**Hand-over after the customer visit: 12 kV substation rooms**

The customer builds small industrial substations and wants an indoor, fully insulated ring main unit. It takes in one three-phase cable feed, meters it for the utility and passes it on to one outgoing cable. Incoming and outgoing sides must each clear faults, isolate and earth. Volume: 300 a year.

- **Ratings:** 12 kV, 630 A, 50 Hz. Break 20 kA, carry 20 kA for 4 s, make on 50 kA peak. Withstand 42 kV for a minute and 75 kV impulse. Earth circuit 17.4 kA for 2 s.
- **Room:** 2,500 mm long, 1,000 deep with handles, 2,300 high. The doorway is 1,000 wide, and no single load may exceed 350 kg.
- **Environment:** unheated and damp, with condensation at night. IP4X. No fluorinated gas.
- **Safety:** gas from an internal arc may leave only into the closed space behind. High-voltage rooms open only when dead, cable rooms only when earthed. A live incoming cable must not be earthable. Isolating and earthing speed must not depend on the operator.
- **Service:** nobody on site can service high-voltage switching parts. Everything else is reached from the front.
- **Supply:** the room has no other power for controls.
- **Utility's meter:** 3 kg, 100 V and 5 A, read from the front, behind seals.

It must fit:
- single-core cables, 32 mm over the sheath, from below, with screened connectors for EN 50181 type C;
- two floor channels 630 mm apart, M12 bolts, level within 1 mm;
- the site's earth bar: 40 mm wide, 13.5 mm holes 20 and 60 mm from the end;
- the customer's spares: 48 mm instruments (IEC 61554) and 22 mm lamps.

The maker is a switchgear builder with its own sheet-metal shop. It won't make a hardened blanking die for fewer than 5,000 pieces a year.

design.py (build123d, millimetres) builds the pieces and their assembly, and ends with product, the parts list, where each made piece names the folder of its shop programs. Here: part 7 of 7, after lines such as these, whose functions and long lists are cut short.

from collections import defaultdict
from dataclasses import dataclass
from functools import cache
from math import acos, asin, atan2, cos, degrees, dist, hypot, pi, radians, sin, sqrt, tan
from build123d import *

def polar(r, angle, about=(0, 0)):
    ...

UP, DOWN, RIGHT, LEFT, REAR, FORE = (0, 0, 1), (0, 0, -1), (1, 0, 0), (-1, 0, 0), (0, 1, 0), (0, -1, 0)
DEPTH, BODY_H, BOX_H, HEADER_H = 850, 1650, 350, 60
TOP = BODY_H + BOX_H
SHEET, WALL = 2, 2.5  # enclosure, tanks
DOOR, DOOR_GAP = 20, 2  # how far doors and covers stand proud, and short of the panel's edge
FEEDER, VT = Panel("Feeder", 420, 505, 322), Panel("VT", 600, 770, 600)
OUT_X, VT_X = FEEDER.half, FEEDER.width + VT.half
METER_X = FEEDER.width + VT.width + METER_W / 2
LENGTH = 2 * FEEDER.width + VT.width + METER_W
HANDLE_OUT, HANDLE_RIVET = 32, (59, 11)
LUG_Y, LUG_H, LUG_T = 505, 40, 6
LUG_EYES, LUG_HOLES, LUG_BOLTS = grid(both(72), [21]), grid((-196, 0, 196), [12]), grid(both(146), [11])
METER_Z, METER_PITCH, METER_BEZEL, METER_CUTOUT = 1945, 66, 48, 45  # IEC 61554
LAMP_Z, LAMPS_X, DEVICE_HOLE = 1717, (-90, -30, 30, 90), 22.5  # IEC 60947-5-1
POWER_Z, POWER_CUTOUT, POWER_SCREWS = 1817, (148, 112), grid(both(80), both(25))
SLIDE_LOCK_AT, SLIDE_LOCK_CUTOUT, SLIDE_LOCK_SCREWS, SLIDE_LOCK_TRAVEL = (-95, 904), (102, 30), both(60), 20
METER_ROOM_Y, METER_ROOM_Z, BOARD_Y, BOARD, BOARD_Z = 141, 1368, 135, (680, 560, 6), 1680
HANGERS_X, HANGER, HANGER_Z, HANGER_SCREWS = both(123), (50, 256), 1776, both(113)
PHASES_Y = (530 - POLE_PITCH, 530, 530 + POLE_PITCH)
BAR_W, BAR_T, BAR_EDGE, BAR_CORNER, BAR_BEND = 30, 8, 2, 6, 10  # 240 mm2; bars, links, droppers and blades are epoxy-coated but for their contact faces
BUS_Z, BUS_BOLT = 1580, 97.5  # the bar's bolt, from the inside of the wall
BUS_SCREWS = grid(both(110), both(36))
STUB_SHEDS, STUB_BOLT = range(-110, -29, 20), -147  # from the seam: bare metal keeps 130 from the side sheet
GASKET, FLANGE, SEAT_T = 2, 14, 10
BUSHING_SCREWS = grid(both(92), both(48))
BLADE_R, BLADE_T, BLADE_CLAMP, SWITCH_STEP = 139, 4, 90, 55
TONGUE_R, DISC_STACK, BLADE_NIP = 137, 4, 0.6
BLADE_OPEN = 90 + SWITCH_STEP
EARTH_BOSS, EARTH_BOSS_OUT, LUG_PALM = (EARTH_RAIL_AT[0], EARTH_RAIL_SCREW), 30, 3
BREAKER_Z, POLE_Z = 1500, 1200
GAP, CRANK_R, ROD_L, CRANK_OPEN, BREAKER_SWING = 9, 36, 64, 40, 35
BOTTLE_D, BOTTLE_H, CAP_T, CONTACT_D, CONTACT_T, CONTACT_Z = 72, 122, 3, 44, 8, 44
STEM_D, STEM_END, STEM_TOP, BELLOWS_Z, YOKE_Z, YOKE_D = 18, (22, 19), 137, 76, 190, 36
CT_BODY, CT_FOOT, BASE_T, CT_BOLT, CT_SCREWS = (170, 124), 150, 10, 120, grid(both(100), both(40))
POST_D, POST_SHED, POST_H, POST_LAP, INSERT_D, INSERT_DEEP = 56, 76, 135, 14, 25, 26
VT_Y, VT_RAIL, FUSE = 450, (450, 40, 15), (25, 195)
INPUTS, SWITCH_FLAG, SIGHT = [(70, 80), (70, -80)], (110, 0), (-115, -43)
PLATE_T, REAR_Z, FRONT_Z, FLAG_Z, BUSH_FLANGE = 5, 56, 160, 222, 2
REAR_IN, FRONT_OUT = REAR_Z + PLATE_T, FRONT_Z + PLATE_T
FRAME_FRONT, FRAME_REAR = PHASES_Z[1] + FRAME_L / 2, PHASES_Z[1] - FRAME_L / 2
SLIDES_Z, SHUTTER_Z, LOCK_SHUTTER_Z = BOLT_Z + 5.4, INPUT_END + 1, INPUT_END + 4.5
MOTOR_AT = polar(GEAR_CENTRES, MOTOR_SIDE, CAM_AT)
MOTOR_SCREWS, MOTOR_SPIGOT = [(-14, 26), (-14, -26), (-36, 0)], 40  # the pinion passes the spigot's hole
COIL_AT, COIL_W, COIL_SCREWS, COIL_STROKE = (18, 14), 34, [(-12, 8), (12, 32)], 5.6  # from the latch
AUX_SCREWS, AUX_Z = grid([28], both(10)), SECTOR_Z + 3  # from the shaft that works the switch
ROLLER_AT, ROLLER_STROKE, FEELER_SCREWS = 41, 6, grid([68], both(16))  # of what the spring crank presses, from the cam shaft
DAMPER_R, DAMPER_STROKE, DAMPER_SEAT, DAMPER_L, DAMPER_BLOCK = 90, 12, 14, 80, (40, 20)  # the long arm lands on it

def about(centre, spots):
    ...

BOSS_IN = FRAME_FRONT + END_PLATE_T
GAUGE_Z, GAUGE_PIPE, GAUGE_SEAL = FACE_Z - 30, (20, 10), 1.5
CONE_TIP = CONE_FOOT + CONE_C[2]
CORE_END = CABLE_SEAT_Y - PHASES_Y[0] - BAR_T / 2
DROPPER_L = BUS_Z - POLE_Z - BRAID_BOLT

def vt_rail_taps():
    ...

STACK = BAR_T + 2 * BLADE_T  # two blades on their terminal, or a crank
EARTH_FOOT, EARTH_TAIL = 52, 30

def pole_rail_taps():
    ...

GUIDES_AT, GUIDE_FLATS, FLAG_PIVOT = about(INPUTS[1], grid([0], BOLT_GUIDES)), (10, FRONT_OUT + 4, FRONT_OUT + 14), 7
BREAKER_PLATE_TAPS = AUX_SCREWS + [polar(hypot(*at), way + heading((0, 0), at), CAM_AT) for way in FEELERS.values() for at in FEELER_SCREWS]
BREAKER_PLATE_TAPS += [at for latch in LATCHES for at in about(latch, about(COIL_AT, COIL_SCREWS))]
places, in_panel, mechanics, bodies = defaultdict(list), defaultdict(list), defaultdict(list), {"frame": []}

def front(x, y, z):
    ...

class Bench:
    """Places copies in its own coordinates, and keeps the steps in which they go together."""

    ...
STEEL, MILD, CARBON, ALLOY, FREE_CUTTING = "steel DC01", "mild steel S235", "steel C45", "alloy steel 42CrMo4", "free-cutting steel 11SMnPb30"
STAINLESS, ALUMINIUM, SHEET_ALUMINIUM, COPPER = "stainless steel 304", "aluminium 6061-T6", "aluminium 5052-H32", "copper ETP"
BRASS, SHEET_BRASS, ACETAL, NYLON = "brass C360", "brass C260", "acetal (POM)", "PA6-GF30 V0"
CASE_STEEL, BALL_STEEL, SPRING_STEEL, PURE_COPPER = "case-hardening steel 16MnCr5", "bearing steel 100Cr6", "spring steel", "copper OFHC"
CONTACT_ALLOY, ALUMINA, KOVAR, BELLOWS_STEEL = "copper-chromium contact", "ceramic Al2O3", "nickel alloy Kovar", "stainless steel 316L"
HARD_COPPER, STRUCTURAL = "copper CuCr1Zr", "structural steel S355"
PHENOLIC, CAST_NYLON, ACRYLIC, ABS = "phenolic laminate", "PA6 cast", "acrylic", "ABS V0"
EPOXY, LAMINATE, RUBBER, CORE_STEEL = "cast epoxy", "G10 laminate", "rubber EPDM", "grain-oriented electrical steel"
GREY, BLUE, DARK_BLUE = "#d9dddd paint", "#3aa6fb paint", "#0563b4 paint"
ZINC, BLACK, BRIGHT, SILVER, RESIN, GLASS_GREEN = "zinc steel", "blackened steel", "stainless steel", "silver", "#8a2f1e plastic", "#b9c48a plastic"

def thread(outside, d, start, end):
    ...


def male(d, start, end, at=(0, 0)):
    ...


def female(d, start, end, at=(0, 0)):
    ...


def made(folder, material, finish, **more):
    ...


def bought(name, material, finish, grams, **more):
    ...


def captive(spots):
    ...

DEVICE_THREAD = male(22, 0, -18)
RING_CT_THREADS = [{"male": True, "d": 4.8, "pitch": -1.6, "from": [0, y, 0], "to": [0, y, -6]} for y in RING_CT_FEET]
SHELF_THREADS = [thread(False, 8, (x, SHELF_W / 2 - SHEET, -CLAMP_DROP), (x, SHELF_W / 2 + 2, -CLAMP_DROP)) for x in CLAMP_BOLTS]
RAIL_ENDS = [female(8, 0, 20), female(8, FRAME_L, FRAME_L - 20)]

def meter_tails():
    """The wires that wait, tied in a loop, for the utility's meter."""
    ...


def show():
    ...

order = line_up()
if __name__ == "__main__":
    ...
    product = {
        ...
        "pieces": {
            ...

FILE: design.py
            "Handle lock case": bought("electromagnetic door lock with handle, 48 V 5 W", "zinc", "#1d2233 paint", 420),
            "Handle lock grip": bought("electromagnetic door lock with handle, 48 V 5 W", "zinc", "black paint", 160),
            "Slide lock case": bought("electromagnetic earthing lock, 48 V 5 W", "zinc", "chrome", 260, threads=[female(5, -SHEET, -SHEET - 10, (x, 0)) for x in SLIDE_LOCK_SCREWS]),
            "Slide lock knob": bought("electromagnetic earthing lock, 48 V 5 W", MILD, "black plastic", 70),
            "Ammeter": bought("moving-iron ammeter 48 x 48, 5 A", "ABS", "black plastic", 75),
            "Ammeter dial": bought("moving-iron ammeter 48 x 48, 5 A", "ABS", "#dce8fa plastic", 3),
            "Voltmeter": bought("moving-iron voltmeter 48 x 48, 100 V", "ABS", "black plastic", 75),
            "Voltmeter dial": bought("moving-iron voltmeter 48 x 48, 100 V", "ABS", "#dce8fa plastic", 3),
            "Climate controller": bought("temperature and humidity controller 48 x 48, 220 V 3 W", "ABS", "#46506e plastic", 130),
            "Protection relay": bought("overcurrent protection relay 158 x 76, 48 V 8 W", "ABS", "white plastic", 800),
            "Relay display": bought("overcurrent protection relay 158 x 76, 48 V 8 W", "PC", "#17235e plastic", 10),
            "Alarm lamp": bought("flashing buzzer 22 mm, 48 V 1 W", "PC", "#6e1420 plastic", 22, threads=[DEVICE_THREAD]),
            "Yellow lamp": bought("LED pilot lamp 22 mm, yellow, 48 V 1 W", "PC", "#ff9a10 plastic", 18, threads=[DEVICE_THREAD]),
            "Red lamp": bought("LED pilot lamp 22 mm, red, 48 V 1 W", "PC", "#e0101e plastic", 18, threads=[DEVICE_THREAD]),
            "Green lamp": bought("LED pilot lamp 22 mm, green, 48 V 1 W", "PC", "#10c888 plastic", 18, threads=[DEVICE_THREAD]),
            "Device nut": bought("ring nut M22x1.5 for 22 mm devices", "PA6", "black plastic", 3, threads=[female(22, 0, 8)]),
            "Selector plate": bought("local-remote selector switch 48 x 48, 22 mm, 10 A", "ABS", "#d4d8dc plastic", 50, threads=[DEVICE_THREAD]),
            "Selector knob": bought("local-remote selector switch 48 x 48, 22 mm, 10 A", "ABS", "black plastic", 10),
            "Link base": bought("protection isolating link 38 x 17, 10 A", "PC", "#c81428 plastic", 14),
            "Link plug": bought("protection isolating link 38 x 17, 10 A", "PC", "white plastic", 6),
            "Power unit": bought("DC power unit with store, 220 V in, 48 V 300 W out", "aluminium 6063-T6", "black paint", 2600, threads=[female(4, -SHEET, -SHEET - 4, at) for at in POWER_SCREWS]),
            "Power unit panel": bought("DC power unit with store, 220 V in, 48 V 300 W out", "PC", "#8496a8 plastic", 10),
            "Indicator case": made("indicator_case", ABS, "#1a2236 plastic"),
            "Indicator board": {"folder": "indicator_board", "material": "FR4"},
            "Indicator face": made("indicator_face", ABS, "#1a2236 plastic"),
            "Fault indicator": bought("short-circuit and earth-fault indicator 100 x 52, 48 V 1 W", "ABS", "#16161e plastic", 170),
            "Flap base": bought("sealable flap for operating holes, 36", "ABS", "white plastic", 6),
            "Flap lid": bought("sealable flap for operating holes, 36", "ABS", "white plastic", 9),
            "Guard base": bought("sealable push-button guard, 30", "PC", "#2a2c3c plastic", 8),
            "Guard lid": bought("sealable push-button guard, 30", "PC", "clear", 7),
            "Sight lens": made("sight_lens", ACRYLIC, "clear"),
            "Flag lens": made("flag_lens", ACRYLIC, "clear"),
            "Feeder tank wrapper": made("feeder_tank_wrapper", STAINLESS, BRIGHT),
            "VT tank wrapper": made("vt_tank_wrapper", STAINLESS, BRIGHT),
            "Feeder tank side": made("feeder_tank_side", STAINLESS, BRIGHT),
            "VT tank side": made("vt_tank_side", STAINLESS, BRIGHT),
            "Feeder tank back": made("feeder_tank_back", STAINLESS, BRIGHT),
            "VT tank back": made("vt_tank_back", STAINLESS, BRIGHT),
            "Tank rib": made("tank_rib", STAINLESS, BRIGHT),
            "Side rib": made("side_rib", STAINLESS, BRIGHT),
            "VT back rib": made("vt_back_rib", STAINLESS, BRIGHT),
            "Cross rib": made("cross_rib", STAINLESS, BRIGHT),
            "Lifting lug": made("lifting_lug", STAINLESS, BRIGHT, threads=[female(8, 0, LUG_T, at) for at in LUG_BOLTS]),
            "Tank boss": made("tank_boss", STAINLESS, BRIGHT, threads=[female(8, REAR_Z, REAR_Z - 16), female(8, BOSS_IN, BOSS_IN + 16)]),
            "Earth boss": made("earth_boss", COPPER, "copper", threads=[female(10, EARTH_BOSS_OUT, EARTH_BOSS_OUT - 20), female(8, FRAME_FRONT, FRAME_FRONT + 18)]),
            "Seal housing": made("seal_housing", STAINLESS, BRIGHT),
            "Shaft seal": bought("twin-lip shaft seal 20x35x10", "rubber NBR", "black rubber", 9),
            "Sight port": made("sight_port", STAINLESS, BRIGHT, threads=[female(70, 26, 13)]),
            "Sight seal": {"bought": "ORING 56x3"},
            "Sight glass": bought("toughened sight glass 67.5 x 10", "glass", "clear", 85),
            "Sight tube": made("sight_tube", ACETAL, "black plastic", threads=[male(70, 13, 29)]),
            "Gauge pipe": made("gauge_pipe", STAINLESS, BRIGHT, threads=[female(12, GAUGE_Z - GAUGE_SEAL, GAUGE_Z - GAUGE_SEAL - 12)]),
            "Gauge seal": bought("bonded seal M12, 12.7 x 19 x 1.5", "rubber NBR", "black rubber", 2),
            "Gauge case": bought("gas density gauge 63 with alarm contact, M12x1.5", STAINLESS, "chrome", 220, threads=[male(12, -10, 0)]),
            "Gauge dial": bought("gas density gauge 63 with alarm contact, M12x1.5", "ABS", "white plastic", 4),
            "Fill valve": bought("self-sealing gas fill valve DN6 with sealed cap and weld nipple 20", STAINLESS, BRIGHT, 110),
            "Bursting disc": made("bursting_disc", STAINLESS, BRIGHT),
            "Cable bushing": made("cable_bushing", EPOXY, RESIN),
            "Cable bushing core": made("cable_bushing_core", COPPER, SILVER, threads=[female(16, CONE_TIP + 1, CONE_TIP - 29), female(10, CORE_END, CORE_END + 18)]),
            "Bushing screen": made("bushing_screen", SHEET_BRASS, "brass"),
            "Cable bushing gasket": made("cable_bushing_gasket", RUBBER, "black rubber"),
            "Cable bushing seat": made("cable_bushing_seat", STAINLESS, BRIGHT, threads=[female(8, SEAT_T, 0, at) for at in BUSHING_SCREWS]),
            "Bushing clamp": made("bushing_clamp", STAINLESS, BRIGHT),
            "Bus bushing": made("bus_bushing", EPOXY, RESIN),
            "Bus bushing core": made("bus_bushing_core", COPPER, SILVER, threads=[thread(False, 10, (BAR_T / 2, 0, BUS_BOLT), (-13, 0, BUS_BOLT))]),
            "Bus gasket": made("bus_gasket", RUBBER, "black rubber"),
            "Feeder bus barrier": made("feeder_bus_barrier", LAMINATE, GLASS_GREEN),
            "VT bus barrier": made("vt_bus_barrier", LAMINATE, GLASS_GREEN),
            "Link barrier": made("link_barrier", LAMINATE, GLASS_GREEN),
            "Blade barrier": made("blade_barrier", LAMINATE, GLASS_GREEN),
            "Bushing seat": made("bushing_seat", STAINLESS, BRIGHT, threads=[female(8, SEAT_T, 0, at) for at in BUS_SCREWS]),
            "Bus coupler": bought("screened busbar coupler with sprung copper pin, 12 kV 630 A", "silicone", "#8c9096 rubber", 480),

            "Bus stub": bought("plug-in busbar terminal with capacitive tap, gas to air, copper in silicone, 12 kV 630 A", "silicone", "#8c9096 rubber", 1350, threads=[thread(False, 10, (BAR_T / 2, 0, STUB_BOLT), (-13, 0, STUB_BOLT))]),
            "Lead termination": bought("indoor termination 12 kV with stress cone and lug M10, moulded on its lead", COPPER, "#8c9096 rubber", 160),
            "Blanking plug": bought("voltage-proof blanking plug for inner cones with steel bayonet cap, 12 kV", "silicone", "#8c9096 rubber", 140),
            "Feeder busbar": made("feeder_busbar", COPPER, "copper"),
            "VT busbar": made("vt_busbar", COPPER, "copper"),
            "Metering busbar": made("metering_busbar", COPPER, "copper"),
            "CT link": made("ct_link", COPPER, "copper"),
            "Front cable link": made("front_cable_link", COPPER, "copper"),
            "Middle cable link": made("middle_cable_link", COPPER, "copper"),
            "Rear cable link": made("rear_cable_link", COPPER, "copper"),
            "Dropper": made("dropper", COPPER, "copper", threads=[thread(False, 8, (0, 8, 0), (0, -8, 0)), thread(False, 8, (10, 0, -DROPPER_L), (-10, 0, -DROPPER_L))]),
            "Main earth bar": made("main_earth_bar", COPPER, "copper"),
            "Earth cleat": made("earth_cleat", MILD, GREY, threads=[female(8, 0, 10)]),
            "Earth slot seal": made("earth_slot_seal", RUBBER, "black rubber"),
            "Cable connector": bought("screened tee connector, cone C, 12 kV 630 A", RUBBER, "black rubber", 1900, threads=[male(16, CONE_TIP + 1, CONE_TIP - 24)]),
            "Tap connector": bought("screened tee connector with moulded-on lead, cone C, 12 kV", RUBBER, "black rubber", 1900, threads=[male(16, CONE_TIP + 1, CONE_TIP - 24)]),
            "Cable tail": bought("single-core XLPE cable 12 kV 240 mm2, 570 long", "HDPE", "black plastic", 1700),
            "Gland plate": made("gland_plate", RUBBER, "black rubber"),
            "Grommet": bought("cable grommet 50 / 32", RUBBER, "black rubber", 14),
            "Cable shelf": made("cable_shelf", STEEL, GREY, threads=SHELF_THREADS),
            "Cable saddle": made("cable_saddle", CAST_NYLON, "black plastic"),
            "Cable clamp": made("cable_clamp", CAST_NYLON, "black plastic"),
            "Ring CT": bought("ring-core protection current sensor 600/5 A, window 50, with captive tapping screws", EPOXY, "black plastic", 1300, threads=RING_CT_THREADS),
            "CT primary": made("ct_primary", COPPER, SILVER),
            "CT core": made("ct_core", CORE_STEEL, "steel"),
            "CT winding": made("ct_winding", "copper winding", "copper"),
            "CT terminals": bought("cast-in secondary terminal block, 2 x M5, with sleeved leads, 660 V 20 A", "bakelite", "black plastic", 45),
            "CT body": made("ct_body", EPOXY, RESIN),
            "CT base": made("ct_base", MILD, ZINC, threads=[female(8, 0, BASE_T, at) for at in CT_SCREWS]),
            "CT shelf": made("ct_shelf", STEEL, GREY),
            "Post foot": made("post_foot", BRASS, "brass", threads=[female(8, 0, 14)]),
            "Post head": made("post_head", BRASS, "brass", threads=[thread(False, 8, (BAR_T / 2, 0, POST_LAP), (-INSERT_D / 2, 0, POST_LAP))]),
            "Post insulator": made("post_insulator", EPOXY, RESIN),
            "VT core": made("vt_core", CORE_STEEL, "steel"),
            "VT secondary": made("vt_secondary", "copper winding", "copper"),
            "VT primary": made("vt_primary", "copper winding", "copper"),
            "VT lead": made("vt_lead", COPPER, "copper"),
            "VT terminals": bought("cast-in secondary terminal block, 6 x M5, with sleeved leads, 660 V 20 A, with three fuse holders and 4 A fuses", "bakelite", "black plastic", 130),
            "VT body": made("vt_body", EPOXY, RESIN),
            "VT base": made("vt_base", MILD, ZINC),
            "Fuse contact": made("fuse_contact", BRASS, "brass"),
            "VT fuse": bought("voltage transformer fuse 12 kV 0.5 A, 25 x 195, in a screened elbow with moulded-on lead and screen earthing clip", RUBBER, "black rubber", 560),
            "VT rail": made("vt_rail", MILD, GREY, threads=[female(10, VT_RAIL[2], 0, at) for at in vt_rail_taps()]),
            "Feeder end plate": made("feeder_end_plate", STAINLESS, BRIGHT),
            "VT end plate": made("vt_end_plate", STAINLESS, BRIGHT),
            "Feeder rear end plate": made("feeder_rear_end_plate", STAINLESS, BRIGHT),
            "VT rear end plate": made("vt_rear_end_plate", STAINLESS, BRIGHT),
            "Bearing wall": made("bearing_wall", LAMINATE, GLASS_GREEN),
            "Wall bush": made("wall_bush", ACETAL, "white plastic"),
            "Tie rod": made("tie_rod", LAMINATE, GLASS_GREEN, threads=RAIL_ENDS),
            "Pole rail": made("pole_rail", LAMINATE, GLASS_GREEN, threads=RAIL_ENDS + [thread(False, 8, (0, 20, z), (0, -4, z)) for z in pole_rail_taps()]),
            "Switch shaft": made("switch_shaft", LAMINATE, GLASS_GREEN),
            "Breaker shaft": made("breaker_shaft", LAMINATE, GLASS_GREEN),
            "Shaft sleeve": made("shaft_sleeve", NYLON, "#e8e2cc plastic"),
            "Blade": made("blade", COPPER, SILVER),
            "Field cap": made("field_cap", ALUMINIUM, "aluminium", threads=[female(6, 0, 9)]),
            "Field cap stud": made("field_cap_stud", ALUMINIUM, "aluminium", threads=[male(6, -STACK - DISC_STACK - 7, -STACK - 1.5)]),
            "Disc spring": bought("disc spring pack, four 18 x 6.2 x 0.8 in series, 5.2 free", SPRING_STEEL, "blackened steel", 5.6),
            "Pivot terminal": made("pivot_terminal", COPPER, SILVER),
            "Live contact": made("live_contact", COPPER, SILVER),
            "Earth contact": made("earth_contact", COPPER, SILVER),
            "Earth rail": made("earth_rail", COPPER, "copper", threads=[female(8, 0, BAR_T, (0, EARTH_TAIL))]),
            "Envelope": made("envelope", ALUMINA, "white plastic"),
            "Fixed end cap": made("fixed_end_cap", KOVAR, BRIGHT),
            "Moving end cap": made("moving_end_cap", KOVAR, BRIGHT),
            "Vapour shield": made("vapour_shield", STAINLESS, BRIGHT),
            "Bellows": made("bellows", BELLOWS_STEEL, BRIGHT),
            "Contact disc": made("contact_disc", CONTACT_ALLOY, "copper"),
            "Moving contact disc": made("moving_contact_disc", CONTACT_ALLOY, "copper"),
            "Fixed stem": made("fixed_stem", PURE_COPPER, SILVER),
            "Moving stem": made("moving_stem", HARD_COPPER, "copper", threads=[female(10, STEM_TOP, STEM_TOP - 20)]),
            "Stem guide": made("stem_guide", PHENOLIC, "#6b4226 plastic"),
            "Pole housing": made("pole_housing", EPOXY, RESIN),
            "Braid": bought("laminated copper flexible 30 x 8, leaves of 0.1, pressed ends", "copper", "copper", 380),
            "Spring seat": bought("conical clamping washer 10.2 x 35 x 3", SPRING_STEEL, "blackened steel", 21),
            "Contact spring": made("contact_spring", SPRING_STEEL, "blackened steel"),
            "Spring bolt": made("spring_bolt", ALLOY, BLACK, threads=[male(10, STEM_TOP - 16, STEM_TOP + 4)]),
            "Yoke": made("yoke", ALUMINIUM, "aluminium"),
            "Insulating rod": made("insulating_rod", LAMINATE, GLASS_GREEN),
            "Pole crank": made("pole_crank", LAMINATE, GLASS_GREEN),
            "Pillar": made("pillar", FREE_CUTTING, ZINC, threads=[male(8, REAR_Z - 12, REAR_Z + 2), female(8, FRONT_Z, FRONT_Z - 16)]),
            "Spring post": made("spring_post", MILD, ZINC),
            "Opening post": made("opening_post", MILD, ZINC),
            "Auxiliary switch": bought("hollow-shaft auxiliary switch, 3 NO + 3 NC, 250 V 10 A, with captive screws", "PC", "#30343a plastic", 70, threads=captive(AUX_SCREWS)),
            "Auxiliary rotor": bought("hollow-shaft auxiliary switch, 3 NO + 3 NC, 250 V 10 A, with captive screws", "PA6", "white plastic", 12),
            "Charge switch": bought("roller plunger limit switch, changeover, 250 V 15 A, with captive screws", "bakelite", "black plastic", 45, threads=captive(FEELER_SCREWS)),
            "Charge switch plunger": bought("roller plunger limit switch, changeover, 250 V 15 A, with captive screws", STAINLESS, "steel", 14),
            "Counter": bought("mechanical stroke counter with roller plunger, five digits, with captive screws", "ABS", "#9a9c9e plastic", 50, threads=captive(FEELER_SCREWS)),
            "Counter plunger": bought("mechanical stroke counter with roller plunger, five digits, with captive screws", STAINLESS, "steel", 14),
            "Switch rear plate": made("switch_rear_plate", MILD, ZINC),
            "Switch front plate": made("switch_front_plate", MILD, ZINC, threads=[female(d, PLATE_T, 0, at) for d, spots in ((6, GUIDES_AT), (4, about(SWITCH_FLAG, AUX_SCREWS))) for at in spots]),
            "Switch drive shaft": made("switch_drive_shaft", STAINLESS, BRIGHT),
            "Slotted plate": made("slotted_plate", CARBON, BLACK),
            "Input shaft": made("input_shaft", ALLOY, ZINC),
            "Input crank": made("input_crank", ALLOY, BLACK),
            "Toggle crank": made("toggle_crank", ALLOY, BLACK),
            "Earthing toggle crank": made("earthing_toggle_crank", ALLOY, BLACK),
            "Hook pin": made("hook_pin", CARBON, ZINC),
            "Toggle spring": made("toggle_spring", SPRING_STEEL, "blackened steel"),
            "Eccentric": made("eccentric", MILD, ZINC),
            "Door shutter": made("door_shutter", STEEL, ZINC),
            "Lock shutter": made("lock_shutter", STAINLESS, BRIGHT),
            "Door bolt": made("door_bolt", MILD, ZINC),
            "Guide post": made("guide_post", FREE_CUTTING, ZINC, threads=[male(6, FRONT_Z - 1, FRONT_OUT - 1.5), female(4, SLIDES_Z, SLIDES_Z - 12)]),
            "Flag sector": made("flag_sector", STEEL, ZINC),
            "Switch flag": made("switch_flag", ALUMINIUM, "white paint"),
            "Breaker rear plate": made("breaker_rear_plate", MILD, ZINC, threads=[female(5, PLATE_T, 0, at) for at in about(MOTOR_AT, MOTOR_SCREWS)]),
            "Breaker front plate": made("breaker_front_plate", STRUCTURAL, ZINC, threads=[female(4, PLATE_T, 0, at) for at in BREAKER_PLATE_TAPS]),
            "Breaker drive shaft": made("breaker_drive_shaft", STAINLESS, BRIGHT, threads=[female(5, FLAG_Z, FLAG_Z - 12)]),
            "Main lever": made("main_lever", ALLOY, BLACK),
            "Drive link": made("drive_link", MILD, ZINC),
            "Interlock link": made("interlock_link", CARBON, ZINC),
            "Interlock cam": made("interlock_cam", CARBON, ZINC),
            "Rocker arm": made("rocker_arm", MILD, ZINC),
            "Cam roller": made("cam_roller", BALL_STEEL, "steel"),
            "Rocker shaft": made("rocker_shaft", CARBON, ZINC),
            "Cam shaft": made("cam_shaft", ALLOY, BLACK),
            "Closing cam": made("closing_cam", CASE_STEEL, BLACK),
            "Cam spacer": made("cam_spacer", FREE_CUTTING, ZINC),
            "Closing finger": made("closing_finger", ALLOY, BLACK),
            "Spring crank": made("spring_crank", CARBON, BLACK),
            "Crank pin": made("crank_pin", ALLOY, BLACK, threads=[female(5, FLAG_Z, FLAG_Z - 12)]),
            "Closing spring": made("closing_spring", SPRING_STEEL, "blackened steel"),
            "Opening spring": made("opening_spring", SPRING_STEEL, "blackened steel"),
            "Buffer post": made("buffer_post", MILD, ZINC),
            "Buffer": bought("polyurethane buffer sleeve 24 x 14 x 16", "rubber PU", "#c8861e rubber", 6),
            "Damper block": made("damper_block", MILD, ZINC, threads=[female(20, 0, DAMPER_BLOCK[1])]),
            "Damper case": bought("hydraulic shock absorber M20x1.5 with end stop and return spring, stroke 12, 30 J", CARBON, BLACK, 130, threads=[male(20, DAMPER_SEAT, DAMPER_L)]),
            "Damper rod": bought("hydraulic shock absorber M20x1.5 with end stop and return spring, stroke 12, 30 J", CARBON, "steel", 20),
            "Charging wheel": made("charging_wheel", ALLOY, BLACK),
            "Wheel clutch": bought("one-way clutch bearing 20x47x14, 50 N m", BALL_STEEL, "steel", 110),
            "Hand pinion": made("hand_pinion", ALLOY, BLACK),
            "Hand clutch": bought("drawn-cup roller clutch 12x18x16 in a tolerance ring 20 that slips at 10 N m", BALL_STEEL, "steel", 14),
            "Motor pinion": made("motor_pinion", ALLOY, BLACK),
            "Motor clutch": bought("drawn-cup roller clutch 12x18x16, 12 N m", BALL_STEEL, "steel", 11),
            "Charging shaft": made("charging_shaft", ALLOY, BLACK),
            "Motor case": bought("worm gear motor 48 V DC 40 W, 25 rpm, 10 N m, with captive screws", "zinc", "#9aa0a6 paint", 1150, threads=[male(5, -PLATE_T, 0, at) for at in MOTOR_SCREWS]),
            "Motor shaft": bought("worm gear motor 48 V DC 40 W, 25 rpm, 10 N m, with captive screws", CARBON, "steel", 55),
            "Closing half shaft": made("closing_half_shaft", ALLOY, BLACK),
            "Trip half shaft": made("trip_half_shaft", ALLOY, BLACK),
            "Latch lever": made("latch_lever", MILD, ZINC),
            "Latch spring post": made("latch_spring_post", FREE_CUTTING, ZINC),
            "Latch spring": made("latch_spring", SPRING_STEEL, "blackened steel"),
            "Push rod": made("push_rod", FREE_CUTTING, ZINC),
            "Button spring": made("button_spring", SPRING_STEEL, "blackened steel"),
            "Button": made("button", ACETAL, "#12b070 plastic"),
            "Trip button": made("button", ACETAL, "#e8203c plastic"),
            "Breaker flag": made("breaker_flag", SHEET_ALUMINIUM, "#d0283c paint"),
            "Charge flag": made("charge_flag", SHEET_ALUMINIUM, "#f5c400 paint"),
            "Coil case": bought("push solenoid 48 V DC 260 W short duty, 6 mm, 110 N, with captive screws", MILD, "#3c4048 paint", 290, threads=[male(4, -PLATE_T, 0, at) for at in COIL_SCREWS]),
            "Coil plunger": bought("push solenoid 48 V DC 260 W short duty, 6 mm, 110 N, with captive screws", MILD, "steel", 17),
        },
        "bodies": bodies,
        **mechanics,
        # Main circuit: 12 kV 630 A, from the incoming cables through both breakers and the metering CTs to the outgoing cables.
        # Both VTs: screened 12 kV leads to their 0.5 A fuses. Earth: 120 mm2 straps from the tanks to the main bar; doors 2.5 mm2.
        # Secondaries: 4 A fuses on each VT's terminal block; b, N and every CT's S2 are wired to earth, as are heaters and control earth.
        # Metering loom: 100 V from its VT and 5 A from its CTs, through the test block to the meter tails.
        # 220 V 2 A: from the VT panel's transformer through its control breaker to the power unit, and by the supply conduits
        # to each climate controller, which switches a 50 W heater.
        # 48 V DC 4 A: from the power unit by the same conduits to each feeder's control breaker. The door loom reaches relay 8 W,
        # lamps, links and selector; the drive loom the charging motor 40 W behind its limit switch, closing and trip coils 260 W
        # behind their auxiliary contacts, ring CTs, gas gauge and indicators. Each live indicator reads three capacitive taps;
        # only when all are dead does its relay feed the incoming earthing lock, or the lower metering door's lock, 5 W.
        "harnesses": mechanics["harnesses"] + [meter_tails()],
        "tools": [
            {"on": "Moving contact disc-1", "at": [OUT_X, PHASES_Y[0], POLE_Z + CONTACT_Z + GAP], "payload_kg": 0},
            {"on": "Blade-1", "at": Bench(front(OUT_X, PHASES_Y[0], FEEDER.switch)).point(*polar(BLADE_R, BLADE_OPEN), BAR_T / 2), "payload_kg": 0},
            {"on": "Meter board-1", "at": [METER_X, BOARD_Y, HANGER_Z], "payload_kg": 3},  # the utility's meter
        ],
        "order": order,
        "show": show(),
        "stands": False,
        "mounted": [f"{name}-{k + 1}" for name in places if name.endswith(("left side", "right side")) for k in range(len(places[name]))],
        "spec": {
            "size": [LENGTH, DEPTH + DOOR + HANDLE_OUT, TOP + HEADER_H],
            "grams": 1150000,  # an estimate, with gas and without the site's cables
            "volts": 12000, "amps": 630, "hz": 50, "ka": 20, "bil_kv": 75, "watts_lost": 450, "cooling": "AN", "ip": "IP4X",
            "work": [{"drive": "outgoing isolating input", "by": "arm", "out": "outgoing disconnector", "travel": SWITCH_STEP, "newtons": 40000, "rated": 75000}],
            "loads": [{"in": tank, "bar": 0.2} for tank in ("Feeder tank wrapper-1", "VT tank wrapper-1")],
            "swap": {"pull": list(FORE), "grip": "VT fuse-1", "release": "vt cable door", "live": False, "tools": False},
            "mates": [["Cable bushing-1", "cone C"], ["Cable bushing-6", "cone C"], ["Ammeter-1", "meter 48"], ["Voltmeter-1", "meter 48"],
                      ["Feeder instrument door-1", "cutout 48", [OUT_X, -DOOR, METER_Z], list(FORE)], ["Red lamp-1", "22 mm device"],
                      ["Feeder instrument door-1", "22 mm hole", [OUT_X + LAMPS_X[2], -DOOR, LAMP_Z], list(FORE)],
                      ["Device rail-1", "DIN rail"], ["Main earth bar-1", "bar end 40"]],
        },
    }
